People recovering from a stroke or nerve injury need to open and close a weak hand hundreds of times a day, mostly at home and alone. They need a pneumatic rehabilitation glove with a table-top pump unit that moves all five digits together; single-finger exercises are not required. The other hand, perhaps stiff too, must set it up without a phone or manual. The hand must come free whenever power stops.

A brand sells it online at a middle price. Sets travel singly by parcel, so nothing heavy may shake loose, and a buyer who cannot get it running in minutes will return it. The maker assembles and sews in house; outside suppliers offer casting, machining, moulding, sheet metal, printing, textiles, rubber and electronics.

| Item | Target or limit |
|---|---|
| Volume | 8,000 sets a year |
| Hand | left, medium adult; index joints 40, 31 and 27 mm apart to the tip; four fingers 78 mm across |
| Closing travel, summed over joints | finger 160°, thumb 75° |
| Closing force at fingertip | 2.5 N |
| Opening force, to 5° from straight | 1.5 N at fingertip |
| Full closing stroke | 3 s or less |
| Settings | stroke 1 to 9 s; session 5 to 35 min |
| Glove mass | 250 g at most |
| Whole set | 2.8 kg at most |
| Unit, with fittings, cords off | 320 x 210 mm, 180 mm high |
| Reach from unit to glove | 1 m |
| Lift on the unit's carrying point | 90 N |
| Mains | 100–240 V, detachable C7 cord, double insulated, IEC 60601-1 with 60601-1-11 for home use |
| Parcel drop, packed | 0.8 m |

## Design

**What a fingertip asks of each joint**

The hardest case is the long middle finger, nearly straight. Its pad is about 95 mm from the knuckle, so 2.5 N there asks 2.5 x 0.095 = 0.24 N m. Opening with 1.5 N asks 0.14 N m. The wearer's joints are the hinges, so the glove needs no bearings, but its push must act along the back of each digit and turn with it.

A bellows on the back of the finger has its axis 22 mm above the knuckle. With folds 18 mm over the crests, the mean diameter at mid-wall is 14.6 mm and the area 167 mm². At 110 kPa that gives 18.4 N, and 18.4 x 0.022 = 0.40 N m. The folds' stiffness takes some of this, so I rate the knuckle at 0.30 N m.

**Opening the hand again**

An elastic strip could open the hand. To give 0.14 N m near straight it would take at least that from closing: 0.30 - 0.14 = 0.16 N m, short of 0.24. So the bellows is driven both ways. At -60 kPa it pulls 10 N, or 0.22 N m before losses.

A second pump for vacuum would add 450 g and still need valves to isolate it. One diaphragm pump and two three-port valves do both. To close the hand, the pump draws room air and feeds the glove; to open it, it draws from the glove and blows through a silencer. With one more to vent the glove there are three valves, of 70 g each. On the glove they would bring its estimated 170 g to 380 g, so they sit in the unit.

**Folds only where the hand bends**

One folded tube along each digit would mean fewer joints in the air path. But folds over the bones would lengthen too and drag the cloth along, and each digit length would need its own long core. I put a separate span over each joint and a stiff ribbed link between spans. Four span types then fill all 14 places, and four link lengths suit the digits. The price is 23 bonded necks.

The spans are 80 Shore A polyurethane, injection moulded over a core and blown off it. Walls are 0.6 mm, and 0.7 mm at the thumb's knuckle. The bore stretches from 11.2 to 16.8 mm to pass the core, by half. Each span is moulded near its half-closed bend. A knuckle span rests at 31 mm and works between 20 and 42.5 mm, so its folds are strained about equally both ways. At 20.8 mm, about 2° short of straight, the ten folds shut and begin to stop the joint.

**Holding the spans to the cloth**

The spans are held in the eyes of steel clips. At the 120 kPa relief pressure a span pushes with 20 N. Beside the eye, 5 mm below the axis, 5.4 mm of 1 mm sheet bends with 20 x 5 / (5.4 x 1² / 6) = 111 MPa. ABS that thin would break; 304 stainless yields at about 205 MPa. The 112,000 clips a year justify a progressive die.

Necks button through the eyes by a bead and are solvent-bonded to ABS barbs. The last span of each digit is closed and held by a 1.2 mm tip seat. This is glued and bar-tacked, because the neoprene foam could tear if glue alone took the peel.

The glove is 2 mm faced neoprene with 1.5 mm finger pockets, all die-cut and sewn. Two straps close the cuff under the hand.

**One air line to the wrist**

All digits move together, so one hose, 8 x 5 mm and 1.25 m long, serves them. It ends in a connector that snaps onto a small chamber on the cuff. Four short tubes lead forward from there, and the thumb's loops round the cuff. The buyer joins one air connector, and no wire reaches the glove.

**The pump unit**

Pump, valves and timer board sit on one bent bracket of 1.5 mm galvanised steel, which can be built and tested before it enters the case. The pump stands on four rubber mounts. The bracket is stamped and bent, with four tapped collars for the board's standoffs.

Pump and valves take 1.2 + 3 x 0.2 = 1.8 A at 12 V; the bought medical supply gives 3.75 A. The pump reaches 135 kPa, so a relief valve opens at 120 kPa. The vent valve is normally open: when the rocker or a power cut stops the unit, air leaves the glove.

Two 42 mm knobs set seconds and minutes. A screen with buttons would add a menu to learn for two settings. With marks alone, a buyer without a manual could not tell one knob from the other. So the overlay is printed with a numeral at every mark, and with SECONDS or MINUTES under the knob, all 4 mm high.

**Case and carrying**

The case is flame-retardant ABS, since mains runs inside, and 8,000 sets pay for moulds. The seam lies 18 mm above the table: the tray carries the works, and the shell carries panel, mains inlet, fuse and handle. Air enters through the floor and leaves high at the rear.

A fixed handle would add nearly 30 mm to the carton, so it folds. At 90 N each lug carries 45 N over (9 - 3.2) x 4 = 23 mm², or 1.9 MPa. The handle's bar, taken as a simple beam over 92 mm, sees about 12 MPa. The handle stands behind the middle of the four case screws, so the rear two take most: 90 x 50 / 88 / 2 = 26 N each, with 9.6 mm in the boss.

**Leads, assembly and service**

Mains leads keep to the right and under the roof, clamped apart from the 12 V leads. Only two leads cross the seam, each with one plug, and both have enough slack for the shell to stand behind the tray. Plugs that must not be swapped differ in series or number of ways, and a peg in the tray keeps the supply from lying flat if it is turned round.

The unit comes first: the bracket is built up and screwed into the tray, the shell is fitted out, plugged in and screwed from below. The glove's cloth is then sewn, with clips and seats tacked while the strips are open from below. Links and spans follow, then a leak test, and last the hose. In service the case opens with four screws. A leaking digit's air line is changed whole, because its necks are bonded.

**Check against the brief**

- **Hand fit:** met for this one size, with joints at 40, 31 and 27 mm and strips 78 mm across. Other hands need other patterns and clips.
- **Closing travel:** met by geometry. A finger has 60 + 75 + 50 = 185°, for 160° asked; the thumb, asked for 75°, reaches 85° before it meets the index finger in a key pinch.
- **Closing force, 2.5 N:** to be tested. There is margin from straight to past mid-stroke. Fully closed, the middle joint keeps an estimated 0.16 N m, of which the stretched cloth takes about 0.05. The fingertip asks 0.11, so nothing is spare: this joint needs a stretchier strip or softer folds before release.
- **Opening force, 1.5 N:** to be tested. An estimated 0.17 N m at 3° from straight gives 0.17 / 0.095 = 1.8 N. The pull then fades as the folds shut. It will not open a strongly spastic hand.
- **Full stroke in 3 s:** missed by estimate, and to be tested. Filling to pressure takes roughly 250 cm³ of free air; 8 L/min is 133 cm³/s, so 1.9 s before the flow falls with pressure. If it falls evenly to nothing at 135 kPa, reaching 110 kPa takes about 1.9 x 135 / 110 x ln(135 / 25) = 3.9 s. No set may go out until the pump gives at least 13 L/min at the same pressures: 8 x 3.9 / 13 = 2.4 s, which leaves a fifth for the rough air volume. Its mass, current and room in the case have to be worked out. The model still has the 8 L/min pump.
- **Settings:** ranges met, 1 to 9 s and 5 to 35 min, on scales with numerals and labels. The shortest strokes will be partial, below 2.4 s even with the stronger pump. Whether that will do is a question for the brand, still unanswered. Timing is open loop, without a pressure sensor.
- **Glove mass:** about 170 g, estimated; to be weighed.
- **Set mass:** about 2.4 kg, estimated with the 8 L/min pump; to be weighed. That leaves 0.4 kg for what a stronger pump adds.
- **Unit size:** met, 290 x 187 mm over the air fitting and fuse cap, 161 mm high with the handle up, within 320 x 210 x 180 mm.
- **Reach:** met, 1.25 m of hose for 1 m.
- **90 N lift:** to be tested. Stresses in the lugs and the bar are low by the sums above, but the roof between lugs and screw bosses is not worked out.
- **Hand freed without power:** met by the normally open vent; the release time is to be tested.
- **Mains:** supply range and C7 cord met; insulation and both standards to be tested.
- **Parcel drop:** to be tested, with the pump on its mounts as the first concern.
- **One-handed set-up:** to be tested, with the two straps as the first concern.
- **Daily use:** life not shown. At 3 s a stroke, 35 minutes hold 350 closings. Folds, bonded necks, pump and valves must be cycled before release, over a life that the brand has yet to name.
- **Volume and price:** moulds and dies suit 8,000 sets a year; neither they nor the set is costed, so a middle price isn't shown yet.

design.py (build123d, millimetres) builds the pieces and their assembly, and ends with product, the parts list, where each made piece names the folder of its shop programs. Its other words: bodies: what moves as one, the first standing still; joins: how the copies of a body hold; joints: a tree, each at 0 in the pose drawn; stops: copies that meet at the end of a range; cables: drawn only; order: each copy with the way it comes from, and how far; show: about six seconds of the product at work; stands: false if it is held, hung or bolted down; mounted: what a wall, door or bench holds; slings: cloth or cord fast to two bodies; yearly: how many are made in a year; spec: the ratings, loads, sizes and flows of such a product; drives: what moves each axis; tools: tool points with their payload. Part 1 of 3:

FILE: design.py
"""Pneumatic hand rehabilitation glove, a left one as it is worn, and its pump unit."""
import math
from functools import cache

from build123d import *


# ---------------------------------------------------------------- sizes: case
WALL = 3
UNDERSIDE, SEAM = 3, 18
FRONT, REAR, REAR_LEAN = -90, 80, 4  # depth and rear
PROFILE = ((-91, 6), (FRONT, SEAM), (-87, 33), (-79, 50), (-56, 76), (-30, 101), (-2, 117), (28, 122), (62, 119))  # y, z of the front and roof
CROWN_AT, CROWN_BACK, CROWN_DROP = 150, 7.3, 11
SIDE_R = 170
SIDES = ((SEAM - 8, 145.2, -5), (50, 143.5, -5), (80, 136, 0), (105, 124, 15), (126, 111, 30))  # z, half width, y of the widest place
FACET_FROM, FACET_TURN, FACET_LEAN = (96, -87), 27, 9
EAVE, EAVE_LEAN = (52, 121), 42
CREASE_R, TRAY_TUCK, LIP_H, LIP_GAP, REVEAL = 4, 5, 2.5, 0.25, 0.6
PANEL_TILT, PANEL_AT = 30, (0, -62, 82)
BEZEL_W, BEZEL_H, BEZEL_R, BEZEL_RIM = 186, 84, 14, 8
RECESS, RECESS_DRAFT, PANEL_T, OVERLAY_T, POD_DEPTH, POD_RISE, POD_BLEND, CHIN = 2, 30, 2.5, 0.5, 50, 26, 3, 12
PILOT_D, CLEAR_D, BOSS_D = 2.5, 3.4, 6.4  # for 3 mm thread-forming screws
WELLS = ((114, -42, 60), (-114, -42, 60), (113, 46, 90), (-113, 46, 90))  # x, y, top
WELL_D, WELL_WALL = 8, 2.4
FEET = ((94, -71), (-94, -71), (92, 62), (-92, 62))
FOOT_D, FOOT_H = 14, 4
VENTS, VENT_L, VENT_W, VENT_PITCH, VENT_COUNT = ((78, 10), (-124, 2)), 18, 3, 8, 6
GRILLE_AT, GRILLE_COUNT = (-42, 56), 12  # warm air leaves high at the rear, away from the mains parts
HANDLE_AT, HANDLE_W, HANDLE_H, HANDLE_BAR, HANDLE_T, HANDLE_SHOULDER = (0, 8, 126), 103, 35, 11, 10, 19
LUG_X, LUG_T, LUG_R, FORK_W = (HANDLE_W - HANDLE_BAR) / 2, 4, 4.5, 5.3
LUG_DEPTH = 10  # from the pin down to a lug's foot, which lies wholly within the sloping roof
PIN_D, PIN_L, KNURL_D, KNURL_L, LUG_HOLE, WASHER_T = 3, 10, 3.2, 2.2, 3.2, 0.6  # a wave washer beside each lug keeps the handle where it is put
KNOB_X, KNOB_D, KNOB_TOP_D, KNOB_H, KNOB_LIFT, KNOB_FLUTES, CAP_D, CAP_T = 52, 42, 36, 15, 1, 18, 30, 2
HUB_FROM, CRUSH, CRUSH_R = 5, 0.1, 0.4  # four ribs in the hub crush as the knob is pressed on
KNOB_SET, POT_TRAVEL = (127, 150), 300  # degrees clockwise from the top: seconds, minutes
DIALS = ((9, 36, 1, "SECONDS"), (7, 45, 5, "MINUTES"))  # ticks, their pitch, the step of their numerals, and the word under the knob
TICK_R, TICK_L, TICK_W, TICK_DEPTH = 22, 3, 1.8, 0.3  # the overlay's print is drawn as shallow recesses
LETTER_R, LETTER_W, LETTER_H, LETTER_PITCH, LETTER_LINE = 29, 1.8, 3.4, 3, 0.6  # width and height are taken in the middle of the lines
LETTERS = {  # each is drawn from key to key of a telephone, whose top row is 1 2 3
    "0": "13971", "1": "28", "2": "136479", "3": "1397 46", "4": "146 39", "5": "314697", "6": "317964", "7": "139", "8": "13971 46", "9": "641397",
    "C": "3179", "D": "126871", "E": "3179 46", "I": "28", "M": "71539", "N": "7193", "O": "13971", "S": "314697", "T": "13 28", "U": "1793"}
POT_BUSH, POT_BUSH_L, POT_HOLE, POT_SHAFT, POT_FLAT, POT_SHAFT_L, POT_KEY, POT_KEY_HOLE = 7, 6.5, 7.5, 6, 4.5, 15, 7.8, 2.8
ROCKER_CUT, ROCKER_BEZEL, ROCKER_TIP = (19.8, 13), (21, 15), 12  # KCD1 cut-out for a panel of 2 to 3
OVERLAY, OVERLAY_CUT, OVERLAY_HOLE = (BEZEL_W - 2 * BEZEL_RIM - 1, BEZEL_H - 2 * BEZEL_RIM - 1, 7.5), (ROCKER_BEZEL[0] + 0.4, ROCKER_BEZEL[1] + 0.4), 20
INLET_CUT, INLET_AT, FUSE_HOLE, FUSE_FLAT, FUSE_AT = (24.2, 14.2), (75, 44), 12.2, 11.3, (99, 44)  # IEC 60320 C8 and 5 x 20 holder, their tags 20 or more from the pump
OUTLET_NECK, OUTLET_GRIP, OUTLET_COLLAR, OUTLET_FACE, OUTLET_FLANGE, OUTLET_WAIST = 6, 4.8, 8, 1.5, 1.2, 0.13

# ---------------------------------------------------------------- sizes: inside the unit
DECK_Z, DECK_T, DECK_X, DECK_Y, DECK_FLANGE = 11, 1.5, (-104, 40), (-70, 72), 9
DECK_TOP = DECK_Z + DECK_T
DECK_SCREWS = ((-74, 58), (-92, -42), (30, -40), (33, -2))
PUMP_AT, PUMP_BLOCK, PUMP_PORT_Z, MOTOR_D, MOTOR_L = (-32, 38), 40, 53, 38, 57
PUMP_EARS, EAR_T = ((-10, -25), (-10, 25), (52, -25), (52, 25)), 1.5
MOUNT_D, MOUNT_H, TAPPED_L = 10, 15, 5.5
PUMP_Z = DECK_TOP + MOUNT_H
TUBE_D, TUBE_BORE, HOSE_D, HOSE_BORE, AIR_BORE = 7, 4, 8, 5, 2.8
BARB_D, BARB_L, HOSE_BARB, BARB_RISE = 4.6, 8, 5.9, 0.2  # the barbs stretch tube and hose by a quarter, which grips with 0.5 MPa against 0.12 inside
LINK_L, TEE_HUB, VALVE_W, VALVE_H, COIL_H, VALVE_SCREWS = 24, 4, 20, 14, 26, ((-6, -6), (6, 6))
VALVE_Y = -24
DECK_R, DECK_RELIEF, UPRIGHT_Y, UPRIGHT_H = 4, 6, (-18.5, 66.5), 69
LINE_Y = VALVE_Y - LINK_L - 2 * TEE_HUB
VALVE_X = tuple(PUMP_AT[0] + side * (LINK_L + TEE_HUB + VALVE_W / 2) for side in (-1, 1))  # suction, pressure
SUPPLY_AT, SUPPLY_SIZE, SUPPLY_HOLES = (78, 10), (52, 109, 33.5), ((-16, -49), (16, 49))
SUPPLY_KEY, KEY_D, KEY_HOLE, KEY_H = (16, -49), 4, 4.6, 8
BOARD_Z, BOARD_SIZE, BOARD_R, BOARD_T = 53, (84, 52), 3, 1.6
STANDOFF_FLATS, STANDOFF_L, STUD_D, STUD_PITCH, STUD_L = 5.5, 7, 3, 0.5, 6  # hexagon standoff M3, male and female
COLLAR_H = 1.3  # each standoff screws into a tapped collar, drawn out of the upright's back
BOARD_HOLES = tuple((x, y) for x in (-37, 37) for y in (-21, 21))
SOCKET_SERIES = {"Molex Micro-Fit": (3, 10), "JST XH": (2.5, 7), "JST PH": (2, 6)}  # pitch and height
SOCKETS = {  # x and y of pin 1, series
    "J1": (-28, 20, "Molex Micro-Fit"), "J2": (-16, 20, "JST XH"), "J3": (11, -20, "JST PH"), "J4": (-13, -20, "JST PH"), "J5": (-2, -20, "JST XH"), "J6": (20.5, 21, "JST XH")}
CLAMP_BORE, CLAMP_T, CLAMP_W, CLAMP_REACH = 4.8, 1.2, 8, 7.5  # nylon P-clamps
ROOF_CLAMPS = {"rocker": (18, -12, 104, 135), "roof": (66, 8, 104, 90), "fuse": (84, 28, 101, 0), "minutes": (26, -62, 60, 90), "seconds": (-80, -46, 78, 0)}  # x, y, z of the boss, and where the loop lies
FLOOR_CLAMPS = {"supply": (46, -16, 14, 180), "pump": (46, 10, 14, 180)}

# ---------------------------------------------------------------- sizes: glove
WORN_AT, WORN_TURN, WORN_RISE, WORN_ROLL = (-138.5, -459, 328.5), 6, 21, 2
CLOTH, LIGHT_CLOTH, TAPE_T, TAPE_W = 2, 1.5, 1, 6
THREAD_D, STITCH_PITCH, OVERLOCK = 0.4, 1.2, 2.5
CREST_D, BORE_D, NECK_D, NECK_L = 18, 11.2, 13.2, 5.4  # the bore stretches by half at most to come off its core
NECK_BARB, NECK_BARB_L = 11.7, 4.3  # holds the neck while its solvent cement sets
BEAD_D, BEAD_L, TIP_L, TIP_T = 14.6, 3, 5, 1.2
KNUCKLE_ARC, MIDDLE_ARC, THUMB_ARC = (31, 28), (27, 30), (34, 25)  # length and bend of the spans over these joints
FOLDS = {  # count, wall, land of a crest and of a root; the lands make the folds shut as their joint comes straight
    "Knuckle": (10, 0.6, 1.2, 0.8), "Middle": (9, 0.6, 1.2, 0.6), "End": (8, 0.6, 1.35, 1), "Thumb root": (8, 0.7, 1.4, 1.55)}
END_LEAD = 0.37  # the share of its chord by which each eye leads an end span: this spreads the bend, so that its last folds stay hollow underneath
CLIP_T, CLIP_W, RING_D, RING_HOLE, AXIS_H = 1, 12, 17.1, 13.1, 10.5  # clips and seats are bent at a radius of one thickness
SHORT, MEDIUM, LONG, THUMB_CLIP = 17, 22, 26, 32  # clips, over their legs
STITCH_HOLE, STITCH_AT = 2, 5.5
SEAT_T, SEAT_H, SEAT_LEAN, TOE_R, K_FACTOR = 1.2, 11.5, 30, 2.5, 0.38
HEEL_W, HEEL_SLOT, SEAT_TACKS = 6.4, 1.8, (-8.5, 5)  # the seat's heel lies under the folds
RIB_D, RIB_ROOT, RIB_PITCH, RIB_R, COUPLER_BORE, COUPLER_PLAY, GLUE_GAP = 15, 12.8, 3.6, 1.5, 8.2, 0.1, 0.06
COUPLER_TIP_D = 9.8  # a coupler's barbs taper to this, so that a neck's bead passes between barb and eye
NIPPLE_D, NIPPLE_L, NIPPLE_NOSE_D, NIPPLE_NOSE_L, NIPPLE_BORE = 12.8, 12, 11.5, 6.4, 8.8  # its nose squeezes the neck by a fifth in the clip's eye
FINGER_PITCH, FINGER_W, THUMB_W, LAP = 19.5, 19.2, 24, 9  # LAP: how far under a clip two strips are sewn together
FINGERS = {"index": (MEDIUM, MEDIUM, 0), "middle": (LONG, MEDIUM, 0), "ring": (MEDIUM, MEDIUM, 3), "little": (SHORT, SHORT, 8)}  # first and second clip, and how far the knuckle stands back
FINGER_RANGES, THUMB_RANGES, THUMB_GRIP = (60, 75, 50), (45, 55), 0.85  # at this share of its ranges the thumb's tip meets the closed index finger's
KNUCKLE_DEPTH, MIDDLE_DEPTH, END_DEPTH = 22, 21, 19  # from the bellows' axis down to the wearer's joints, which are the hinges
END_AT, END_BEND, END_R, SEAT_AT = 2.5, 25, 10, 15  # where the cloth bends over an end joint, and how far on the tip seat stands
NOSE_AT, NOSE_R, NOSE_TURN, NOSE_FLAT, NOSE_CORNER = 8, 7.5, 135, 1.5, 4
PULP_SLOPE, CREASE_AT, MOUTH_SLOPE, POCKET_R = 18, 3, 14, 6.5
POCKETS = {"Finger": (MEDIUM, MEDIUM - 5, 7), "Little": (SHORT, SHORT - 4, 7), "Thumb": (THUMB_CLIP, THUMB_CLIP - LAP, 0)}  # last clip, mouth behind this clip's front, its slant
TIPS = {"Finger": (FINGER_W, 3), "Thumb": (THUMB_W, 9)}  # width, and how much each side draws in toward the nose
SEAM_X, HEM_AT, HEM_LEAN, SPLIT_GAP = -45, (-131, -76), 25, 0.4
CUFF = {  # the cuff's flats, round the hand: y and z of a point at the seam (the back's z follows from the knuckles), roll toward the thumb, flare toward the fingers
    "palm": (-6, -65, 205, -11), "far side": (70, -30, 270, 11), "back": (0, None, 0, 9), "web": (-18, -10, 46, 18), "ball": (-45, -47, 95, 24), "under": (-6, -65, 180, -5)}
CUFF_RADII = (14, 10, 10, 12, 12)
FAR_FLARE, WEB_FLARE, PANEL_DEPTH = 3, 1, 26
WEB = ((SEAM_X, -37, 0), (1, -32, 0.5), (-5, -12, 12), (13, -8, 1), (15, -3.5, 1), (-4, -1.5, 0))  # x, z and corner radius of the cloth between thumb and index finger
THUMB_BASE, THUMB_SWING, THUMB_ROLL = (-59, -47), 23, -34  # x and z of its base clip, that clip's turn on the cuff, and the roll of the plane in which the thumb bends
THUMB_R, HOOD_WALL = 6, 18
THUMB_LOOP, THUMB_LEADS = (-120, -20, -38), (1.4, 1)  # a point of the thumb's tube, and how strongly each barb leads it: no bend is under R15
TAB = ((-23, 0, 0), (-21, 5, 2), (-14, 15, 3.5), (-8, 3, 3), (-2, 0, 0))  # the thumb's pull tab: from the front of its clip, out from the strip's edge, corner radius
MANIFOLD_AT, MANIFOLD_L, MANIFOLD_W, MANIFOLD_H, MANIFOLD_R, MANIFOLD_WALL, PORT_PITCH = (-103, 28), 23, 40, 14, 3, 2, 9
DIRECTOR_H, DIRECTOR_TIP = 0.4, 0.1  # the lid's energy director, a ridge of 90 degrees
PAD_L, PAD_W, PAD_R, PAD_T, BAND_W, BAND_T, ELBOW_X = 26, 52, 4, 2, 15, 1.5, 7
ELBOW_Y, ELBOW_Z, ELBOW_STEM = -MANIFOLD_W / 2 - 6, -2, 4.5
BRANCH_D, BRANCH_BARB, BRANCH_BARB_L, BRANCH_ARCH = 6, 4.4, 6, (0, 1.5, 2.5, 2.5)
CONNECTOR_L, CONNECTOR_W, CONNECTOR_H, SPIGOT_D, SPIGOT_L = 21, 34, 14, 7.4, 10
SEAL_D, SEAL_BORE, SEAL_L, SEAL_SEAT = 10, 7, 3, 6.4  # the connector's rubber ring is squeezed 12 to 18% on the spigot, whose barb snaps behind it
STRAPS = {"Wrist strap": (-101, 42, 24, 28, 0.7), "Palm strap": (-55, 34, 36, 27, 0.35)}  # x, width, length sewn on, length of the tongue, how far this is shut
STRAP_R, TONGUE_R, HOOK_L, HOOK_W, HOOK_T, HOOK_R, HOOK_IN = 20, 16, 21, 20, 1, 9, 2.5

# ---------------------------------------------------------------- frames
PANEL = Location(Plane(PANEL_AT, x_dir=(1, 0, 0), z_dir=(0, -math.cos(math.radians(PANEL_TILT)), math.sin(math.radians(PANEL_TILT)))))
DIAL_FACE = PANEL * Pos(0, 0, -RECESS)
REAR_FACE = Pos(0, REAR, SEAM) * Rot(REAR_LEAN, 0, 0) * Rot(90, 180, 0)
BOARD = Location(Plane.YZ.offset(DECK_X[0] + DECK_T + STANDOFF_L)) * Pos(sum(UPRIGHT_Y) / 2, BOARD_Z)
HAND = Pos(WORN_AT) * Rot(0, 0, WORN_TURN) * Rot(0, -WORN_RISE, 0) * Rot(WORN_ROLL, 0, 0)  # x toward the fingers, y toward the little finger, z out of the back
ALONG_X, X, Y, Z = Rot(0, 90, 0), Vector(1, 0, 0), Vector(0, 1, 0), Vector(0, 0, 1)
FLIP, FAR = Rot(180, 0, 0), 500
UP, DOWN = (Align.CENTER, Align.CENTER, Align.MIN), (Align.CENTER, Align.CENTER, Align.MAX)


def sin(degrees):
    return math.sin(math.radians(degrees))


def cos(degrees):
    return math.cos(math.radians(degrees))


def tan(degrees):
    return math.tan(math.radians(degrees))


def spot(frame, x=0, y=0, z=0):
    return (frame * Pos(x, y, z)).position


def way(frame, x=0, y=0, z=0):
    return spot(frame, x, y, z) - frame.position


def turned(*outline):
    """A round body about z from its (radius, z) outline."""
    with BuildPart() as body:
        with BuildSketch(Plane.XZ):
            with BuildLine():
                Polyline(*outline, close=True)
            make_face()
        revolve(axis=Axis.Z)
    return body.part


def block(x, y, z):
    """A box between two values of each coordinate."""
    return Solid.make_box(x[1] - x[0], y[1] - y[0], z[1] - z[0], Plane((x[0], y[0], z[0])))


def post(d, z0, z1, draft=0.5):
    """A round post, d across at z0, that grows toward z1 by its draft."""
    return turned((0, z0), (d / 2, z0), (d / 2 + abs(z1 - z0) * tan(draft), z1), (0, z1))


# ---------------------------------------------------------------- case
def barrel(half, widest, inset):
    """The two bulging sides of the case, seen from above."""
    with BuildSketch() as sides:
        with Locations((half - SIDE_R, widest)):
            Circle(SIDE_R - inset)
        with Locations((SIDE_R - half, widest)):
            Circle(SIDE_R - inset, mode=Mode.INTERSECT)
        Rectangle(400, 200, mode=Mode.INTERSECT)
    return sides.sketch


def facet(side, inset):
    """The plane of a front corner's facet, facing outward."""
    normal = Vector(side * sin(FACET_TURN) * cos(FACET_LEAN), -cos(FACET_TURN) * cos(FACET_LEAN), sin(FACET_LEAN))
    return Plane((side * FACET_FROM[0], FACET_FROM[1], SEAM), z_dir=normal).offset(-inset)


@cache
def hull(inset):
    """The upper case without its pod, so far inside the skin."""
    line = Edge.make_spline(list(PROFILE))
    points = [line @ (k / 14) + (line % (k / 14)).cross(Vector(0, 0, inset)) for k in range(15)]
    with BuildPart() as sides:
        for k, (z, half, widest) in enumerate(SIDES):
            below, above = SIDES[max(k - 1, 0)], SIDES[min(k + 1, len(SIDES) - 1)]
            with BuildSketch(Plane.XY.offset(z)):
                add(barrel(half, widest, inset * math.hypot(1, (above[1] - below[1]) / (above[0] - below[0]))))
        loft()
    with BuildPart() as body:
        for side in (-1, 0, 1):
            with BuildSketch(Plane.YZ.offset(side * CROWN_AT)):
                with BuildLine():
                    row = [p + Vector(CROWN_BACK, CROWN_DROP * (SEAM - p.Y) / (PROFILE[-2][1] - SEAM)) * abs(side) for p in points]
                    Spline(*row)
                    Polyline(row[-1], (REAR + 10, row[-1].Y), (REAR + 10, -10), (row[0].X, -10), row[0])
                make_face()
        loft()
        add(sides.part, mode=Mode.INTERSECT)
        eave = Plane((0, *EAVE), z_dir=(0, cos(EAVE_LEAN), sin(EAVE_LEAN)))
        for plane in (facet(-1, inset), facet(1, inset), Plane(REAR_FACE).offset(-inset), eave.offset(-inset)):
            split(bisect_by=plane, keep=Keep.BOTTOM)
        if not inset:
            fillet([e for e in body.edges() if e.bounding_box().max.Z > SEAM], CREASE_R)
    return body.part


def plan(inset):
    """The outline of the case at its seam."""
    sag = FACET_FROM[1] - FRONT
    radius = (FACET_FROM[0] ** 2 + sag ** 2) / (2 * sag)
    with BuildSketch() as outline:
        add(barrel(SIDES[0][1] - 0.2, SIDES[0][2], inset))
        with Locations((0, FRONT + radius)):
            Circle(radius - inset, mode=Mode.INTERSECT)
        with Locations((0, REAR - inset)):
            Rectangle(400, 100, align=(Align.CENTER, Align.MIN), mode=Mode.SUBTRACT)
        for side in (-1, 1):
            with Locations(Pos(side * FACET_FROM[0], FACET_FROM[1]) * Rot(0, 0, side * FACET_TURN) * Pos(0, inset)):
                Rectangle(200, 50, align=(Align.CENTER, Align.MAX), mode=Mode.SUBTRACT)
        fillet(outline.vertices(), max(CREASE_R + 2 - inset, 1))
    return outline.sketch


def band(inset, z0, z1, tuck):
    """The seam's outline from z0 to z1, drawn in by tuck at z1."""
    with BuildPart() as body:
        for z, amount in ((z0, inset), (z1, inset + tuck)):
            with BuildSketch(Plane.XY.offset(z)):
                add(plan(amount))
        loft(ruled=True)
    return body.part


def pod(inset, face):
    """The hood that carries the panel; its front lies face behind the bezel."""
    with BuildPart() as body:
        for depth in (face, POD_DEPTH):
            share, foot = depth / POD_DEPTH, 20 * bool(inset)
            top, bottom = BEZEL_H / 2 + POD_RISE * share - inset / cos(PANEL_TILT), -BEZEL_H / 2 - 2 * share - foot
            with BuildSketch(Plane(PANEL).offset(-depth)):
                with Locations((0, (top + bottom) / 2)):
                    RectangleRounded(BEZEL_W + 4 * share - 2 * inset, top - bottom, BEZEL_R - inset)
        loft(ruled=True)
        if inset:
            add(band(CHIN, SEAM, 150, 3), mode=Mode.INTERSECT)
        else:
            fillet(body.faces().sort_by(Axis(PANEL_AT, way(PANEL, z=1)))[-1].edges(), 2.5)
    return body.part


@cache
def shell_skin():
    """The shell as one solid, with its panel recess and the handle's lugs."""
    with BuildPart() as body:
        add(hull(0))
        add(pod(0, 0))
        fillet(body.edges(Select.NEW), POD_BLEND)
        split(bisect_by=Plane.XY.offset(SEAM))
        with BuildSketch(Plane(DIAL_FACE)):
            RectangleRounded(BEZEL_W - 2 * BEZEL_RIM, BEZEL_H - 2 * BEZEL_RIM, BEZEL_R - BEZEL_RIM + 2)
        extrude(amount=RECESS + 1, taper=-RECESS_DRAFT, mode=Mode.SUBTRACT)
        for side in (-1, 1):
            with BuildPart():
                for z, grow in ((LUG_R + 1, 0), (-LUG_DEPTH, 0.15)):
                    with BuildSketch(Plane.XY.offset(HANDLE_AT[2] + z)):
                        with Locations((side * LUG_X, HANDLE_AT[1])):
                            Rectangle(LUG_T + 2 * grow, 30)
                loft()
                with BuildSketch(Plane.YZ):
                    with Locations(HANDLE_AT[1:]):
                        Circle(LUG_R)
                        Polygon((-LUG_R * cos(8), LUG_R * sin(8)), (-6, -LUG_DEPTH), (6, -LUG_DEPTH), (LUG_R * cos(8), LUG_R * sin(8)), align=None)
                extrude(amount=HANDLE_W, both=True, mode=Mode.INTERSECT)
    return body.part


@cache
def shell_room():
    """The room under the shell, less its screw bosses."""
    with BuildPart() as room:
        add(hull(WALL))
        add(pod(WALL, RECESS + PANEL_T))
        add(band(WALL / 2, SEAM - 1, SEAM + LIP_H + 0.3, 0.4))
        split(bisect_by=Plane.XY.offset(SEAM))
        for x, y, z, *_ in (*WELLS, *ROOF_CLAMPS.values()):
            with Locations((x, y, z)):
                add(post(BOSS_D, 0, 40) - post(PILOT_D, 0, 13, -0.5), mode=Mode.SUBTRACT)
    return room.part


def rocker_hole():
    with BuildPart() as hole:
        with Locations(DIAL_FACE):
            Box(*ROCKER_CUT, PANEL_T, align=DOWN)
    return hole.part


def rear_holes():
    with BuildPart() as holes:
        with BuildSketch(Plane(REAR_FACE).offset(-WALL)):
            with Locations((-INLET_AT[0], INLET_AT[1])):
                Rectangle(*INLET_CUT)
            with Locations((-FUSE_AT[0], FUSE_AT[1])):
                add(flatted(FUSE_HOLE, FUSE_FLAT))
            with Locations((-GRILLE_AT[0], GRILLE_AT[1])):
                with GridLocations(VENT_PITCH, 0, GRILLE_COUNT, 1):
                    SlotOverall(VENT_L, VENT_W, rotation=90)
        extrude(amount=WALL, taper=-REAR_LEAN - 1)
    return holes.part


def outlet_notch():
    return Solid.make_cylinder(OUTLET_NECK / 2 + 0.1, 12, Plane((0, FRONT - 3, SEAM), z_dir=(0, 1, 0)))


def make_shell():
    with BuildPart() as shell:
        add(shell_skin())
        add([shell_room(), rocker_hole(), rear_holes(), outlet_notch()], mode=Mode.SUBTRACT)
        for place, d in POT_HOLES:
            with Locations(place):
                Cylinder(d / 2, PANEL_T, align=DOWN, mode=Mode.SUBTRACT)
        with Locations(Pos(HANDLE_AT) * ALONG_X):
            Cylinder(LUG_HOLE / 2, HANDLE_W, mode=Mode.SUBTRACT)
    return shell.part


def well(z, grow):
    """A screw well of the tray, z high: its bore, or with grow its outside."""
    return post(WELL_D + 2 * grow, z - WELL_WALL + grow, UNDERSIDE + grow, 1)


@cache
def tray_skin():
    """The tray as one solid, with the recesses for its feet."""
    with BuildPart() as body:
        add(band(0, SEAM - REVEAL, UNDERSIDE, TRAY_TUCK))
        fillet(body.faces().sort_by(Axis.Z)[0].edges(), 2.5)
        add(band(REVEAL, SEAM - REVEAL, SEAM, 0.05))  # the groove along the seam
        with Locations(*[(x, y, 0) for x, y in FEET]):
            Cylinder(FOOT_D / 2 + 0.3, FOOT_H, align=UP, mode=Mode.SUBTRACT)
    return body.part


@cache
def make_tray():
    floor = UNDERSIDE + WALL
    with BuildPart() as tray:
        add(tray_skin())
        add(band(WALL / 2 + LIP_GAP + 0.1, SEAM, SEAM + LIP_H, 0.3))
        add(band(WALL, SEAM, floor, TRAY_TUCK * (SEAM - floor) / (SEAM - UNDERSIDE)), mode=Mode.SUBTRACT)
        add(band(WALL, SEAM, SEAM + LIP_H, -0.05), mode=Mode.SUBTRACT)
        for x, y, z in WELLS:
            with Locations((x, y, 0)):
                add(well(z, WELL_WALL))
                add(well(z, 0), mode=Mode.SUBTRACT)
                Cylinder(CLEAR_D / 2, z, align=UP, mode=Mode.SUBTRACT)
        for x, y, z, *_ in (*[(*at, DECK_Z) for at in (*DECK_SCREWS, *SUPPLY_SCREWS)], *FLOOR_CLAMPS.values()):
            with Locations((x, y, 0)):
                add(post(BOSS_D, z, floor - 1))
                add(post(PILOT_D, z, UNDERSIDE + 1, 0), mode=Mode.SUBTRACT)
        with Locations(Pos(*SUPPLY_AT, DECK_Z) * Pos(SUPPLY_KEY)):
            add(turned((0, UNDERSIDE + 1 - DECK_Z), (KEY_D / 2 + 0.15, UNDERSIDE + 1 - DECK_Z), (KEY_D / 2, KEY_H - 1), (KEY_D / 2 - 0.6, KEY_H), (0, KEY_H)))
        with BuildSketch():
            with Locations(*VENTS):
                with GridLocations(0, VENT_PITCH, 1, VENT_COUNT):
                    SlotOverall(VENT_L, VENT_W)
        extrude(amount=floor, mode=Mode.SUBTRACT)
        add(outlet_notch(), mode=Mode.SUBTRACT)
        add(block((-OUTLET_NECK, OUTLET_NECK), (FRONT, FRONT + 8), (SEAM, SEAM + LIP_H)), mode=Mode.SUBTRACT)
    return tray.part


def arch(inset, foot):
    """The handle seen from the front, so far inside its edges."""
    outer, inner = HANDLE_W / 2 - inset, HANDLE_W / 2 - HANDLE_BAR + inset
    top, under = HANDLE_H - inset, HANDLE_H - HANDLE_BAR + inset
    out_cut, in_cut = HANDLE_SHOULDER - 0.6 * inset, HANDLE_SHOULDER - 0.6 * (HANDLE_BAR - inset) - 3
    with BuildSketch() as face:
        with BuildLine():
            for x, z, cut, r in ((outer, top, out_cut, 14 - inset), (inner, under, in_cut, 8 + inset)):
                FilletPolyline((x, foot), (x, z - cut), (x - cut, z), (cut - x, z), (-x, z - cut), (-x, foot), radius=r)
            for side in (-1, 1):
                Line((side * outer, foot), (side * inner, foot))
        make_face()
    return face.sketch


@cache
def handle_blank():
    half = HANDLE_T / 2
    with BuildPart() as handle:
        for side in (-1, 1):
            for y, inset in ((0, 0), (half - 1.2, 0.15), (half - 0.35, 0.55), (half, 1.4)):
                with BuildSketch(Plane.XZ.offset(side * y)):
                    add(arch(inset, -half - 1))
            loft(ruled=True)
        with BuildSketch(Plane.YZ):
            with Locations((0, -half - 1)):
                Rectangle(HANDLE_T + 2, HANDLE_T)
            Circle(half + 0.2, mode=Mode.SUBTRACT)
        extrude(amount=HANDLE_W, both=True, mode=Mode.SUBTRACT)
        with BuildSketch(Plane.XZ):  # forks
            with Locations((-LUG_X, 0), (LUG_X, 0)):
                RectangleRounded(FORK_W, 14, 2)
        extrude(amount=half + 1, both=True, taper=-1, mode=Mode.SUBTRACT)
        with BuildSketch(Plane.XZ.offset(half)):  # grip recess
            with Locations((0, HANDLE_H - HANDLE_BAR / 2)):
                SlotOverall(56, 5.5)
        extrude(amount=-1, taper=20, mode=Mode.SUBTRACT)
        for y, inset in ((-half, 2.7), (half - 3.5, 2.95)):  # cored from behind
            with BuildSketch(Plane.XZ.offset(y)):
                add(arch(inset, 7 + inset))
        loft(ruled=True, mode=Mode.SUBTRACT)
    return handle.part


def make_handle():
    with BuildPart() as handle:
        add(handle_blank())
        with Locations(ALONG_X):
            Cylinder(PIN_D / 2, HANDLE_W + 2, mode=Mode.SUBTRACT)
    return handle.part


def lettering(text, middle):
    """The lines that write a text about a point: where each lies, along x, and its length."""
    lines = []
    for n, letter in enumerate(text):
        x = middle.X + (n - (len(text) - 1) / 2) * LETTER_PITCH
        for row in LETTERS[letter].split():
            keys = [(x + ((int(key) - 1) % 3 - 1) * LETTER_W / 2, middle.Y + (1 - (int(key) - 1) // 3) * LETTER_H / 2) for key in row]
            for a, b in zip(keys, keys[1:]):
                turn = math.degrees(math.atan2(b[1] - a[1], b[0] - a[0]))
                lines.append((Pos((a[0] + b[0]) / 2, (a[1] + b[1]) / 2) * Rot(0, 0, turn), math.dist(a, b)))
    return lines


def make_overlay():
    with BuildPart() as overlay:
        with BuildSketch():
            RectangleRounded(*OVERLAY)
            Rectangle(*OVERLAY_CUT, mode=Mode.SUBTRACT)
            with Locations((-KNOB_X, 0), (KNOB_X, 0)):
                Circle(OVERLAY_HOLE / 2, mode=Mode.SUBTRACT)
        extrude(amount=OVERLAY_T)
        with BuildSketch(Plane.XY.offset(OVERLAY_T)):
            with Locations(*TICKS):
                Rectangle(TICK_W, TICK_L, align=(Align.CENTER, Align.MIN))
            for place, length in PRINT:
                with Locations(place):
                    Rectangle(length + LETTER_LINE, LETTER_LINE)
        extrude(amount=-TICK_DEPTH, mode=Mode.SUBTRACT)
    return overlay.part


def flatted(d, flat):
    with BuildSketch() as section:
        Circle(d / 2)
        with Locations((0, d / 2 - flat)):
            Rectangle(d, d, align=(Align.CENTER, Align.MAX), mode=Mode.SUBTRACT)
    return section.sketch


def make_knob():
    rim, top, roof = KNOB_D / 2, KNOB_TOP_D / 2, KNOB_H - CAP_T - 2
    with BuildPart() as knob:
        add(turned((rim, 0), (rim - 0.1, 2.5), (rim - 1, 3.5), (top + 0.5, KNOB_H - 1), (top - 0.6, KNOB_H), (CAP_D / 2, KNOB_H), (CAP_D / 2, KNOB_H - CAP_T),
                   (0, KNOB_H - CAP_T), (0, roof), (top - 1.8, roof), (rim - 2.6, 0)))
        add(post(POT_SHAFT + 3.6, HUB_FROM, roof, 1))
        with BuildSketch(Plane.XY.offset(HUB_FROM)):
            add(flatted(POT_SHAFT + 0.1, POT_FLAT + 0.1))
        extrude(amount=roof - HUB_FROM, mode=Mode.SUBTRACT)
        with Locations(*PolarLocations(POT_SHAFT / 2 - CRUSH + CRUSH_R, 3, 0, 270), (0, POT_SHAFT / 2 - POT_FLAT + CRUSH - CRUSH_R)):
            add(turned((0, HUB_FROM + 0.5), (CRUSH_R, HUB_FROM + 1.5), (CRUSH_R, roof), (0, roof)))
        with PolarLocations(rim + 1.6, KNOB_FLUTES):  # finger flutes
            with Locations(Pos(0, 0, 3.5) * Rot(0, -11, 0)):
                Cylinder(2.5, KNOB_H, align=UP, mode=Mode.SUBTRACT)
    return knob.part


def make_knob_cap():
    with BuildPart() as cap:
        Cylinder(CAP_D / 2 - 0.1, CAP_T + 0.6, align=UP)
        fillet(cap.edges().sort_by(Axis.Z)[-1], 0.6)
        with Locations((0, CAP_D / 2 - 3, CAP_T + 1.6)):  # the dimple that points at the dial
            Sphere(2, mode=Mode.SUBTRACT)
    return cap.part


def barb(d, length, lead=0.3):
    """The (radius, z) outline of a spigot with one barb, low enough to strip from its mould."""
    r, crest = d / 2, length - min(3, length / 2)
    return [(r + BARB_RISE + 0.02, 0), (r, crest - 0.4), (r + BARB_RISE, crest), (r - lead, length)]


def spigot(d, length, lead=0.3):
    return turned((0, 0), *barb(d, length, lead), (0, length))


def make_outlet():
    """Air fitting in the front seam, along z from the outside of the wall: a barb for 5 mm hose outside and 4 mm tube inside."""
    bore, collar, grip, back = AIR_BORE / 2, OUTLET_COLLAR / 2, -OUTLET_GRIP, -OUTLET_GRIP - OUTLET_FLANGE
    return turned((bore, OUTLET_FACE + SPIGOT_L), *[(r, OUTLET_FACE + z) for r, z in barb(HOSE_BARB, SPIGOT_L)[::-1]], (collar, OUTLET_FACE), (collar, 0), (OUTLET_NECK / 2, 0), (OUTLET_NECK / 2, grip),
                  (collar + 1, grip), (collar + 1, back), *[(r, back - z) for r, z in barb(BARB_D, BARB_L)], (bore, back - BARB_L), (bore - OUTLET_WAIST, grip / 2))


POT_HOLES = [(DIAL_FACE * Pos(side * KNOB_X + key, 0), d) for side in (-1, 1) for key, d in ((0, POT_HOLE), (POT_KEY, POT_KEY_HOLE))]  # for the bush and the key of each
TICKS = [Pos(side * KNOB_X, 0) * Rot(0, 0, (k - count // 2) * pitch) * Pos(0, TICK_R) for side, (count, pitch, *_) in zip((-1, 1), DIALS) for k in range(count)]
NUMERALS = [str(step * (count - k)) for count, _, step, _ in DIALS for k in range(count)]  # they rise clockwise
WORDS = [(word, Vector(side * KNOB_X, -LETTER_R, 0)) for side, (*_, word) in zip((-1, 1), DIALS)]
PRINT = [line for text, middle in (*zip(NUMERALS, [spot(tick, y=LETTER_R - TICK_R) for tick in TICKS]), *WORDS) for line in lettering(text, middle)]
SUPPLY_SCREWS = [(SUPPLY_AT[0] + x, SUPPLY_AT[1] + y) for x, y in SUPPLY_HOLES]


# ---------------------------------------------------------------- glove: where its links lie, in the hand's frame
def arc_radius(arc):
    return arc[0] / math.radians(arc[1])


def along(arc, share=1.0):
    """From the start of an arc, (length, bend), to a place along it."""
    return Pos(0, 0, -arc_radius(arc)) * Rot(0, arc[1] * share, 0) * Pos(0, 0, arc_radius(arc))


def facing(point, roll, flare):
    """A flat of the glove, facing outward."""
    return Plane(Pos(point) * Rot(roll, 0, 0) * Rot(0, -flare, 0))


def cut(x=None, y=None, z=None):
    """The plane at one value of a coordinate."""
    return next(Plane(axis * at, z_dir=axis) for at, axis in ((x, X), (y, Y), (z, Z)) if at is not None)


def meet(*planes):
    """The point in which three planes meet."""
    a, b, c = (plane.z_dir for plane in planes)
    return sum((v.cross(w) * u.dot(plane.origin) for plane, (u, v, w) in zip(planes, ((a, b, c), (b, c, a), (c, a, b)))), Vector()) / a.dot(b.cross(c))


def across(frame, x=0):
    return Plane(frame * Pos(x, 0, 0) * ALONG_X)


def on_flat(name, *cuts):
    """A frame on a flat of the cuff, where this meets two planes."""
    return Location(FLATS[name].shift_origin(meet(FLATS[name], *cuts)))


def chain(start, *steps):
    """The frames at which a digit's spans begin and end; all lie in the plane in which it bends."""
    rings = [start]
    for step in steps:
        rings.append(rings[-1] * step)
    return rings


def finger_rings(k):
    first, second, back = list(FINGERS.values())[k]
    start = Pos(0, k * FINGER_PITCH, AXIS_H) * along(KNUCKLE_ARC, -0.5) * Pos(-back, 0, 0)
    return chain(start, SPANS["Knuckle"], Pos(first, 0, 0), SPANS["Middle"], Pos(second, 0, 0), SPANS["End"])


# A fingertip, from the foot of its last clip's front leg
SEAT = Pos(END_AT, 0, 0) * Rot(0, END_BEND, 0) * Pos(SEAT_AT, 0, 0)
SEAT_EYE = Rot(0, SEAT_LEAN, 0) * Pos(0, 0, SEAT_H)
NOSE = SEAT * Pos(NOSE_AT, 0, -NOSE_R)
PULP = Pos(NOSE.position) * Rot(0, PULP_SLOPE, 0) * Pos(0, 0, -NOSE_R)
CREASE = meet(Plane(PULP), cut(x=CREASE_AT), cut(y=0))
END_JOINT = Vector(END_AT - (END_DEPTH - AXIS_H) * tan(END_BEND / 2), 0, AXIS_H - END_DEPTH)

FOOT = Pos(0, 0, -AXIS_H)  # from a clip's eye to the cloth under it
SPANS = {"Knuckle": along(KNUCKLE_ARC), "Middle": along(MIDDLE_ARC), "End": FOOT * SEAT * SEAT_EYE, "Thumb root": along(THUMB_ARC)}  # from eye to eye
RINGS = [finger_rings(k) for k in range(len(FINGERS))]
KNUCKLES, SEAM_CUT = Plane(RINGS[0][0] * FOOT), cut(x=SEAM_X)
FLATS = {name: facing((SEAM_X, y, z or meet(KNUCKLES, SEAM_CUT, cut(y=y)).Z), roll, flare) for name, (y, z, roll, flare) in CUFF.items()}
THUMB_EYE = on_flat("ball", cut(x=THUMB_BASE[0]), cut(z=THUMB_BASE[1])) * Rot(0, 0, THUMB_SWING) * FOOT.inverse()
THUMB_RINGS = chain(THUMB_EYE * Rot(THUMB_ROLL, 0, 0), SPANS["Thumb root"], Pos(THUMB_CLIP, 0, 0), SPANS["End"])
THUMB, DIGITS = THUMB_RINGS[1] * FOOT, [*RINGS, THUMB_RINGS]
BASE_EYES = [*[rings[0] for rings in RINGS], THUMB_EYE]
PAD = on_flat("back", cut(x=MANIFOLD_AT[0]), cut(y=MANIFOLD_AT[1]))
MANIFOLD = PAD * Pos(0, 0, PAD_T + BAND_T + MANIFOLD_H / 2)
PORTS = [(k - 1.5) * PORT_PITCH for k in range(len(FINGERS))]


# ---------------------------------------------------------------- glove: cloth
class Wrap:
    """Cloth that is cut flat and laid over a row of flats, with a round fold from each to the next.
    frames: where the flat pattern lies on each flat. folds: where each begins in the pattern, and its arc. Both are taken in the middle of the cloth."""

    def __init__(self, flats, radii=(), thickness=CLOTH):
        self.flats, self.thickness = [flat.offset(-thickness / 2) for flat in flats], thickness
        self.frames, self.folds, self.outline = [Location(self.flats[0])], [], []
        for before, after, outer in zip(self.flats, self.flats[1:], radii):
            axis, turn, radius = before.z_dir.cross(after.z_dir), before.z_dir.get_angle(after.z_dir), outer - thickness / 2
            centre = meet(before.offset(-radius), after.offset(-radius), Plane(before.origin, z_dir=axis))
            start, arc = Location(Plane(centre + before.z_dir * radius, axis.cross(before.z_dir), before.z_dir)), (math.radians(turn) * radius, turn)
            line = self.frames[-1].inverse() * start
            self.folds.append((line, arc))
            self.frames.append(start * along(arc) * Pos(-arc[0], 0, 0) * line.inverse())

    def corner(self, k, first, second, radius=0):
        """The corner of the pattern in which flat k meets two planes."""
        point = spot(self.frames[k].inverse(), *meet(self.flats[k], first, second))
        return point.X, point.Y, radius

    def hem(self, plane, first, last, radius=0):
        """The corners along which the cloth meets a plane, between the two planes that end its first and last flat."""
        edges = [Plane(frame * line * Pos(x, 0, 0) * ALONG_X) for k, (line, arc) in enumerate(self.folds) for frame, x in zip(self.frames[k:], (0, arc[0]))]
        return [self.corner(n // 2, plane, edge, radius * (edge in (first, last))) for n, edge in enumerate((first, *edges, last))]

    def strip(self, start, end, width):
        """Gives it the outline of a straight strip from one plane to another."""
        side = Plane(self.frames[0] * Rot(90, 0, 0))
        ends = self.corner(0, start, side)[0], self.corner(-1, end, side)[0]
        return self.trim(*[(ends[k], y * width / 2, 0) for k, y in ((0, -1), (1, -1), (1, 1), (0, 1))])

    def face(self, point):
        """The frame on the cloth's outer face at a point of the pattern."""
        for frame, (line, arc) in zip(self.frames, self.folds):
            x, y, _ = spot(line.inverse(), *point)
            if x < arc[0]:
                return frame * line * along(arc, max(x, 0) / arc[0]) * Pos(min(x, 0), y, self.thickness / 2) * Rot(line.orientation).inverse()
        return self.frames[-1] * Pos(point) * Pos(0, 0, self.thickness / 2)

    def trim(self, *outline):
        self.outline = outline
        return self


def cuff():
    """One piece that wraps the wrist and the ball of the thumb; it parts under the palm, to let the hand in."""
    wrap = Wrap(FLATS.values(), CUFF_RADII)
    ends = [FLATS[name].offset(-CLOTH / 2 - SPLIT_GAP) for name in ("under", "palm")]
    hem = Plane((HEM_AT[0], 0, HEM_AT[1]), z_dir=(cos(HEM_LEAN), 0, sin(HEM_LEAN)))
    return wrap.trim(*wrap.hem(SEAM_CUT, *ends), *wrap.hem(hem, *ends)[::-1])


PANEL_EDGES = cut(z=-PANEL_DEPTH), cut(z=WEB[0][1])


def back_panel():
    """From the seam to the base clips, and down the side of the index finger to the thumb."""
    far, web = (facing(FLATS[name].origin, CUFF[name][2], flare) for name, flare in (("far side", FAR_FLARE), ("web", WEB_FLARE)))
    wrap = Wrap((far, KNUCKLES, web), CUFF_RADII[1:3])
    seams = [across(rings[0], -LAP) for rings in RINGS]
    steps = [wrap.corner(1, seams[n], cut(y=(k - 0.5) * FINGER_PITCH)) for k, n in ((0, 0), (2, 1), (2, 2), (3, 2), (3, 3))]
    return wrap.trim(*wrap.hem(SEAM_CUT, *PANEL_EDGES), *[wrap.corner(2, cut(x=x), cut(z=z), r) for x, z, r in WEB[1:]], *steps, *wrap.hem(seams[-1], *PANEL_EDGES)[2::-1])


def seam_tape():
    wrap = Wrap([FLATS[name].offset(TAPE_T) for name in ("far side", "back", "web")], [radius + TAPE_T for radius in CUFF_RADII[1:3]], TAPE_T)
    return wrap.trim(*wrap.hem(cut(x=SEAM_X + 2), *PANEL_EDGES), *wrap.hem(cut(x=SEAM_X + 2 - TAPE_W), *PANEL_EDGES)[::-1])


def manifold_band():
    """A loop round the manifold, closed under it."""
    flats = [Plane(Rot(90 * k, 0, 0) * Pos(0, 0, (MANIFOLD_H, MANIFOLD_W)[k % 2] / 2 + BAND_T) * Rot(0, 0, -90)) for k in range(2, 7)]
    return Wrap(flats, [MANIFOLD_R + BAND_T] * 4, BAND_T).strip(cut(y=2), cut(y=-2), BAND_W)


def strap(x, width, sewn, tongue, shut):
    """A strap that closes the cuff under the hand."""
    palm, under = FLATS["palm"].offset(CLOTH), FLATS["under"].offset(CLOTH)
    split = meet(palm, under, cut(x=x))
    wrap = Wrap((Plane(split, X.cross(palm.z_dir) * -1, palm.z_dir), Plane(split, z_dir=palm.z_dir * (1 - shut) + under.z_dir * shut)), [STRAP_R])
    return wrap.trim((-sewn, -width / 2, 0), (tongue, -width / 2, TONGUE_R), (tongue, width / 2, TONGUE_R), (-sewn, width / 2, 0))


def joint_strip(arc, behind):
    """The strip that ties two clips across a knuckle or a middle joint. Under the clips it is sewn to its neighbours, and tacked through a hole of each."""
    end = FOOT.inverse() * along(arc) * FOOT
    return Wrap((Plane.XY, Plane(end)), [arc_radius(arc) - AXIS_H]).strip(cut(x=-behind), across(end, LAP), FINGER_W)


def tip_strip(clip, tip, tab=()):
    """The strip over an end joint and round the fingertip's nose."""
    half, toe = TIPS[tip][0] / 2, TIPS[tip][1]
    end = NOSE * Rot(0, NOSE_TURN, 0) * Pos(0, 0, NOSE_R)
    wrap = Wrap((Plane.XY, Plane(SEAT), Plane(end)), (END_R, NOSE_R))
    nose = [(wrap.folds[1][0].position.X, NOSE_AT), (wrap.corner(-1, across(end, NOSE_FLAT), cut(y=0))[0], NOSE_AT + NOSE_R / 2)]
    side = [(LAP - clip, half, 0), (END_AT, half, 0), *[(x, half - (SEAT_AT + run) * tan(toe), r) for (x, run), r in zip(nose, (0, NOSE_CORNER))]]
    near = [(x, -half - y, r) for x, y, r in tab] or [(LAP - clip, -half, 0)]
    return wrap.trim(*near, *[(x, -y, r) for x, y, r in side[1:]], *side[::-1])


def trough(floor, width, toe):
    """Light cloth that passes under the finger, and is sewn along both edges of the tip strip. floor: its underside at the crease."""
    sides = [Plane(floor * Pos(-CREASE_AT, side * width / 2, 0) * Rot(0, 0, -side * toe) * Rot(-90 * side, 0, 0)) for side in (-1, 1)]
    return Wrap((sides[0], Plane(floor * FLIP), sides[1]), [POCKET_R] * 2, LIGHT_CLOTH)  # a pocket is sewn from two of these, which meet at the crease


UNDER_STRIP = [Plane(frame).offset(-CLOTH) for frame in (Location(), SEAT)]
MITRE = across(Pos(CREASE) * Rot(0, (PULP_SLOPE - MOUTH_SLOPE) / 2, 0))


def pocket(kind, tip):
    """The rear of a pocket, from its mouth to the crease."""
    _, mouth, slant = POCKETS[kind]
    wrap = trough(Pos(CREASE) * Rot(0, -MOUTH_SLOPE, 0), TIPS[tip][0], 0)
    edge = Plane((-mouth, 0, -CLOTH), z_dir=(-CREASE.Z, 0, -slant))
    return wrap.trim(*wrap.hem(edge, *UNDER_STRIP[:1] * 2), *wrap.hem(MITRE, *UNDER_STRIP[:1] * 2)[::-1])


def pocket_tip(tip):
    """The front of a pocket, from the crease to the nose."""
    wrap = trough(Pos(CREASE) * Rot(0, PULP_SLOPE, 0), *TIPS[tip])
    nose, inner = Pos(NOSE.position) * Rot(0, PULP_SLOPE, 0), NOSE_R - CLOTH
    front, low = (wrap.hem(across(nose, x), *UNDER_STRIP[1:] * 2, inner - 1) for x in (inner, inner / 2))
    return wrap.trim(*wrap.hem(MITRE, *UNDER_STRIP[1:] * 2), front[5], front[4], low[3], low[2], front[1], front[0])

def thumb_hood():
    """Covers the thumb's knuckle from the seam to its first clip."""
    wrap = Wrap([Plane(THUMB * Pos(0, side * THUMB_W / 2, 0) * Rot(-90 * side, 0, 0)) for side in (1, 0, -1)], [THUMB_R] * 2)
    edge = Plane(THUMB).offset(-HOOD_WALL)
    return wrap.trim(*wrap.hem(SEAM_CUT, edge, edge), *wrap.hem(across(THUMB, LAP), edge, edge)[::-1])


def patch(length, width, radius, thickness):
    return Wrap([Plane.XY.offset(thickness)], thickness=thickness).trim(*[(x * length / 2, y * width / 2, radius) for x, y in ((-1, -1), (1, -1), (1, 1), (-1, 1))])


NEOPRENE = {
    "Cuff": cuff(), "Back panel": back_panel(), **{name: strap(*sizes) for name, sizes in STRAPS.items()}, "Manifold pad": patch(PAD_L, PAD_W, PAD_R, PAD_T), "Thumb hood": thumb_hood(),
    "Knuckle strip": joint_strip(KNUCKLE_ARC, LAP), **{name: joint_strip(MIDDLE_ARC, clip - LAP) for name, clip in (("Finger strip", MEDIUM), ("Long finger strip", LONG), ("Short finger strip", SHORT))},
    "Finger tip strip": tip_strip(MEDIUM, "Finger"), "Little tip strip": tip_strip(SHORT, "Finger"), "Thumb tip strip": tip_strip(THUMB_CLIP, "Thumb", TAB),
    "Finger pocket": pocket("Finger", "Finger"), "Little pocket": pocket("Little", "Finger"), "Thumb pocket": pocket("Thumb", "Thumb"), **{f"{tip} pocket tip": pocket_tip(tip) for tip in TIPS}}
WEBBING = {"Seam tape": seam_tape(), "Manifold band": manifold_band(), "Hook tape": patch(HOOK_L, HOOK_W, HOOK_R, HOOK_T)}
CLOTHS = NEOPRENE | WEBBING


@cache
def flat_pattern(outline):
    with BuildSketch() as pattern:
        with BuildLine():
            FilletPolyline(*[corner[:2] for corner in outline], radius=[corner[2] for corner in outline], close=True)
        make_face()
    return pattern.sketch


def reach(pattern, line, x):
    """From where to where the pattern runs along a fold, x into it."""
    box = (line.inverse() * pattern).intersect(Edge.make_line((x, -FAR), (x, FAR)))[0].bounding_box()
    return box.min.Y, box.max.Y


def flat_share(wrap, k):
    """The part of a pattern that lies on flat k."""
    with BuildSketch() as share:
        add(flat_pattern(wrap.outline))
        for n, (line, arc) in enumerate(wrap.folds):
            if n in (k - 1, k):
                with Locations(line * Pos(arc[0] + FAR if n < k else -FAR, 0)):
                    Rectangle(2 * FAR, 2 * FAR, mode=Mode.INTERSECT)
    return share.sketch


@cache
def make_cloth(name):
    """Die-cut cloth as it lies on the hand: its flats, and the folds between them."""
    wrap = CLOTHS[name]
    pattern, thickness = flat_pattern(wrap.outline), wrap.thickness
    with BuildPart() as cloth:
        for k, frame in enumerate(wrap.frames):
            with BuildSketch(Plane(frame)):
                add(flat_share(wrap, k))
            extrude(amount=thickness / 2, both=True)
        for frame, (line, arc) in zip(wrap.frames, wrap.folds):
            corners = {round(corner.X / arc[0], 3) for corner in (line.inverse() * pattern).vertices()}
            shares = sorted({0, 1} | {share for share in corners if 0 < share < 1})
            for first, last in zip(shares, shares[1:]):
                for share in (first + (last - first) * (n / 6) for n in range(7)):
                    low, high = reach(pattern, line, arc[0] * min(max(share, first + 1e-4), last - 1e-4))
                    with BuildSketch(Plane(frame * line * along(arc, share) * Location(Plane.YZ))):
                        with Locations(((low + high) / 2, 0)):
                            Rectangle(high - low, thickness)
                loft()
    return cloth.part


# ---------------------------------------------------------------- glove: bellows and their clips
def fold_wall(span):
    return FOLDS[span][1]


def bead(leg):
    """The rounded rib that holds a neck behind a leg so thick: (step, radius)."""
    rise = (BEAD_D - NECK_D) / 2
    return [(leg + COUPLER_PLAY + BEAD_L * run, NECK_D / 2 + rise * share) for run, share in ((0, 0), (0.05, 0.75), (0.35, 1), (0.7, 0.75), (1, 0))]


def fold_outline(span, length, inset):
    """A span's outside, or with inset its inside: (place along the axis, step square to the section there, radius)."""
    count, _, crest_land, root_land = FOLDS[span]
    pitch, root, crest = (length - root_land) / count, BORE_D / 2 + fold_wall(span) - inset, CREST_D / 2 - inset
    neck, slope = root if inset else NECK_D / 2, (pitch - crest_land - root_land) / (2 * (crest - root))
    flank = inset * (math.hypot(1, slope) - slope)
    lag = inset * (1 - slope / math.hypot(1, slope)) * pitch / (2 * (crest - root))  # keeps the wall even on the inside of the bend
    foot, top = root_land / 2 + flank + lag, crest_land / 2 - flank - lag
    fold = ((-lag, foot, root), (pitch / 2 - lag, -top, crest), (pitch / 2 + lag, top, crest), (pitch + lag, -foot, root))
    points = [(root_land / 2 + k * pitch + at, step, radius) for k in range(count) for at, step, radius in fold]
    start = end = [(NECK_L, neck)] if inset else [*bead(CLIP_T), (NECK_L, neck)]
    if span == "End":  # closed beyond the tip seat's eye
        end = [(TIP_L - TIP_T, neck - 0.1)] if inset else [*bead(SEAT_T), (TIP_L, neck - 0.8)]
    return [*[(0, -step, radius) for step, radius in start[::-1]], (0, 0, neck), (0, foot - lag, neck), *points[1:-1], (length, lag - foot, neck), (length, 0, neck), *[(length, *point) for point in end]]


def span_path(span):
    end = SPANS[span]
    lead = end.position.length * (END_LEAD if span == "End" else 1 / 3)
    return Edge.make_bezier((0, 0, 0), (lead, 0, 0), spot(end, -lead), end.position)


@cache
def bellows_form(span, inset):
    """The outside of a span of folds, or with inset its air room."""
    path, circles = span_path(span), []
    for s, step, radius in fold_outline(span, path.length, inset):
        place, heading = path @ (s / path.length), path % (s / path.length)
        circles.append(Wire.make_circle(radius, Plane(place + heading * step, x_dir=Y.cross(heading), z_dir=heading)))
    return Solid.make_loft(circles, ruled=True)


@cache
def make_bellows(span):
    """The span of folds that drives one joint. Each neck is buttoned through a clip's eye by its bead, and solvent-bonded to a coupler or nipple."""
    with BuildPart() as bellows:
        add(bellows_form(span, 0))
        add(bellows_form(span, fold_wall(span)), mode=Mode.SUBTRACT)
    return bellows.part


def coupler_ribs(clip):
    """Half the length of a coupler's ribbed middle, and how many ribs it has."""
    half = clip / 2 - CLIP_T - COUPLER_PLAY - NECK_BARB_L
    return half, round(2 * half / RIB_PITCH)


def coupler_bore(length):
    return turned((0, 0), (COUPLER_BORE / 2, 0), (COUPLER_BORE / 2 + length * tan(0.6), length), (0, length))


@cache
def make_coupler(clip):
    """The stiff, ribbed link between two spans; it lies between the legs of its clip."""
    half, ribs = coupler_ribs(clip)
    with BuildPart() as coupler:
        with BuildSketch(Plane.XZ):
            Rectangle(RIB_ROOT / 2, 2 * half, align=(Align.MIN, Align.CENTER))
            with Locations((RIB_D / 2 - RIB_R, 0)):
                with GridLocations(0, 2 * half / ribs, 1, ribs):
                    Circle(RIB_R)
        revolve(axis=Axis.Z)
        with Locations(Location(), FLIP):
            add(Pos(0, 0, half) * spigot(NECK_BARB, NECK_BARB_L, (NECK_BARB - COUPLER_TIP_D) / 2))
            add(coupler_bore(half + NECK_BARB_L), mode=Mode.SUBTRACT)
    return coupler.part


def make_nipple():
    """From a branch tube to the first span, bonded into both; z = 0 is the shoulder that the span's neck meets. Its nose runs on through the clip's eye, which is the neck's ferrule."""
    bore, nose, end = AIR_BORE / 2 - 0.25, NIPPLE_NOSE_D / 2, NIPPLE_L + BRANCH_BARB_L
    return turned((NIPPLE_BORE / 2, -NIPPLE_NOSE_L), (nose - 0.4, -NIPPLE_NOSE_L), (nose, -NECK_L), (nose, -NECK_BARB_L), *[(r, -z) for r, z in barb(NECK_BARB, NECK_BARB_L)[2::-1]],
                  (NIPPLE_D / 2, 0), (NIPPLE_D / 2 - 0.1, 1.2), (NIPPLE_BORE / 2 + 0.8, 2), (BRANCH_D / 2 + 0.2, NIPPLE_L),
                  *[(r, NIPPLE_L + z) for r, z in barb(BRANCH_BARB, BRANCH_BARB_L, 0.2)], (bore, end), (bore + 0.15, NIPPLE_L), (NIPPLE_BORE / 2 - 0.1, 0))


def clip_leg(thickness, width, height, turn):
    """A leg whose outer face stands at x = 0 with its eye at the origin, and the bend at its foot."""
    straight = height - 2 * thickness * tan(turn / 2)
    with BuildPart() as leg:
        with BuildSketch(Plane.YZ):
            Circle(RING_D / 2)
            Rectangle(width, straight, align=(Align.CENTER, Align.MAX))
            Circle(RING_HOLE / 2, mode=Mode.SUBTRACT)
        extrude(amount=thickness)
        with BuildSketch(Plane.XY.offset(-straight)):
            Rectangle(thickness, width, align=(Align.MIN, Align.CENTER))
        revolve(axis=Axis((2 * thickness, 0, -straight), (0, -1, 0)), revolution_arc=turn)
    return leg.part


@cache
def make_clip(length):
    with BuildPart() as clip:
        add(clip_leg(CLIP_T, CLIP_W, AXIS_H, 90))
        with BuildSketch(Plane.XY.offset(-AXIS_H)):
            with Locations((length / 2, 0)):
                Rectangle(length - 4 * CLIP_T, CLIP_W)
                with GridLocations(length - 2 * STITCH_AT, 0, 2, 1):
                    Circle(STITCH_HOLE / 2, mode=Mode.SUBTRACT)
        extrude(amount=CLIP_T)
        mirror(about=Plane.YZ.offset(length / 2))
    return clip.part


SEAT_TURN = 90 + SEAT_LEAN
SEAT_BEND, SEAT_ALLOWANCE = 2 * SEAT_T * tan(SEAT_TURN / 2), math.radians(SEAT_TURN) * (1 + K_FACTOR) * SEAT_T  # where the bend leaves the sole, and its length
HEEL_AT = 2 * SEAT_BEND - SEAT_ALLOWANCE - SEAT_H  # where the eye's middle lies in the flat


@cache
def make_tip_seat():
    """Holds the end of a digit's bellows. Its sole runs from the end joint to the nose: a toe ahead of the leg, and a heel that is cut out of leg and eye and left flat. Each is bar-tacked through a hole."""
    with BuildPart() as seat:
        with Locations(SEAT_EYE):
            add(clip_leg(SEAT_T, RING_D, SEAT_H, SEAT_TURN))
            Box(SEAT_H, HEEL_W + 2 * HEEL_SLOT, SEAT_H, align=DOWN, mode=Mode.SUBTRACT)
            Box(SEAT_H, HEEL_SLOT, SEAT_H, align=UP, mode=Mode.SUBTRACT)  # the eye is parted at its top, so that each arm is bent by itself
        with BuildSketch():
            with Locations((SEAT_BEND, 0)):
                Rectangle(NOSE_AT - SEAT_BEND, RING_D, align=(Align.MIN, Align.CENTER))
                Rectangle(SEAT_BEND - HEEL_AT, HEEL_W, align=(Align.MAX, Align.CENTER))
            fillet(vertices().group_by(Axis.X)[-1], TOE_R)
            with Locations((HEEL_AT, 0)):
                Circle(RING_HOLE / 2 - HEEL_SLOT)
            with Locations(*[(x, 0) for x in SEAT_TACKS]):
                Circle(STITCH_HOLE / 2, mode=Mode.SUBTRACT)
        extrude(amount=SEAT_T)
    return seat.part


# ---------------------------------------------------------------- glove: manifold and tubes
def oblong(rows):
    """A body along x through rounded rectangles: (x, width, height, radius)."""
    with BuildPart() as body:
        for x, width, height, radius in rows:
            with BuildSketch(Plane.YZ.offset(x)):
                RectangleRounded(width, height, radius)
        loft(ruled=True)
    return body.part


def chamber(x0, x1, inset):
    """The manifold's section, so far inside its skin, with its draft toward the front."""
    return oblong([(x, MANIFOLD_W - 2 * d, MANIFOLD_H - 2 * d, MANIFOLD_R - d * 0.8) for x in (x0, x1) for d in [inset + (x + MANIFOLD_L / 2) * tan(0.6)]])


def manifold_blank():
    rear, front = MANIFOLD_WALL - MANIFOLD_L / 2, MANIFOLD_L / 2
    with BuildPart() as body:
        add(chamber(rear, front, 0))
        add(chamber(rear, front - MANIFOLD_WALL, MANIFOLD_WALL), mode=Mode.SUBTRACT)
        with Locations(*[Pos(front, y, 0) * ALONG_X for y in PORTS]):
            add(spigot(BRANCH_BARB, BRANCH_BARB_L))
            add(post(AIR_BORE - 0.4, BRANCH_BARB_L, -MANIFOLD_WALL, 0.6), mode=Mode.SUBTRACT)
    return body.part


def make_manifold():
    with BuildPart() as body:
        add(manifold_blank())
        with Locations(Pos(ELBOW_X, -MANIFOLD_W / 2, ELBOW_Z) * Rot(90, 0, 0)):
            Cylinder(ELBOW_STEM / 2, 2 * MANIFOLD_WALL + 2, mode=Mode.SUBTRACT)
    return body.part


def director_flank(foot, tip, side):
    """The outer (-1) or inner (1) flank of the ridge that runs round the middle of the manifold's rim."""
    return oblong([(x, MANIFOLD_W - 2 * d, MANIFOLD_H - 2 * d, MANIFOLD_R - d * 0.8) for x in (foot, tip) for d in [MANIFOLD_WALL / 2 + side * (DIRECTOR_TIP / 2 + tip - x)]])
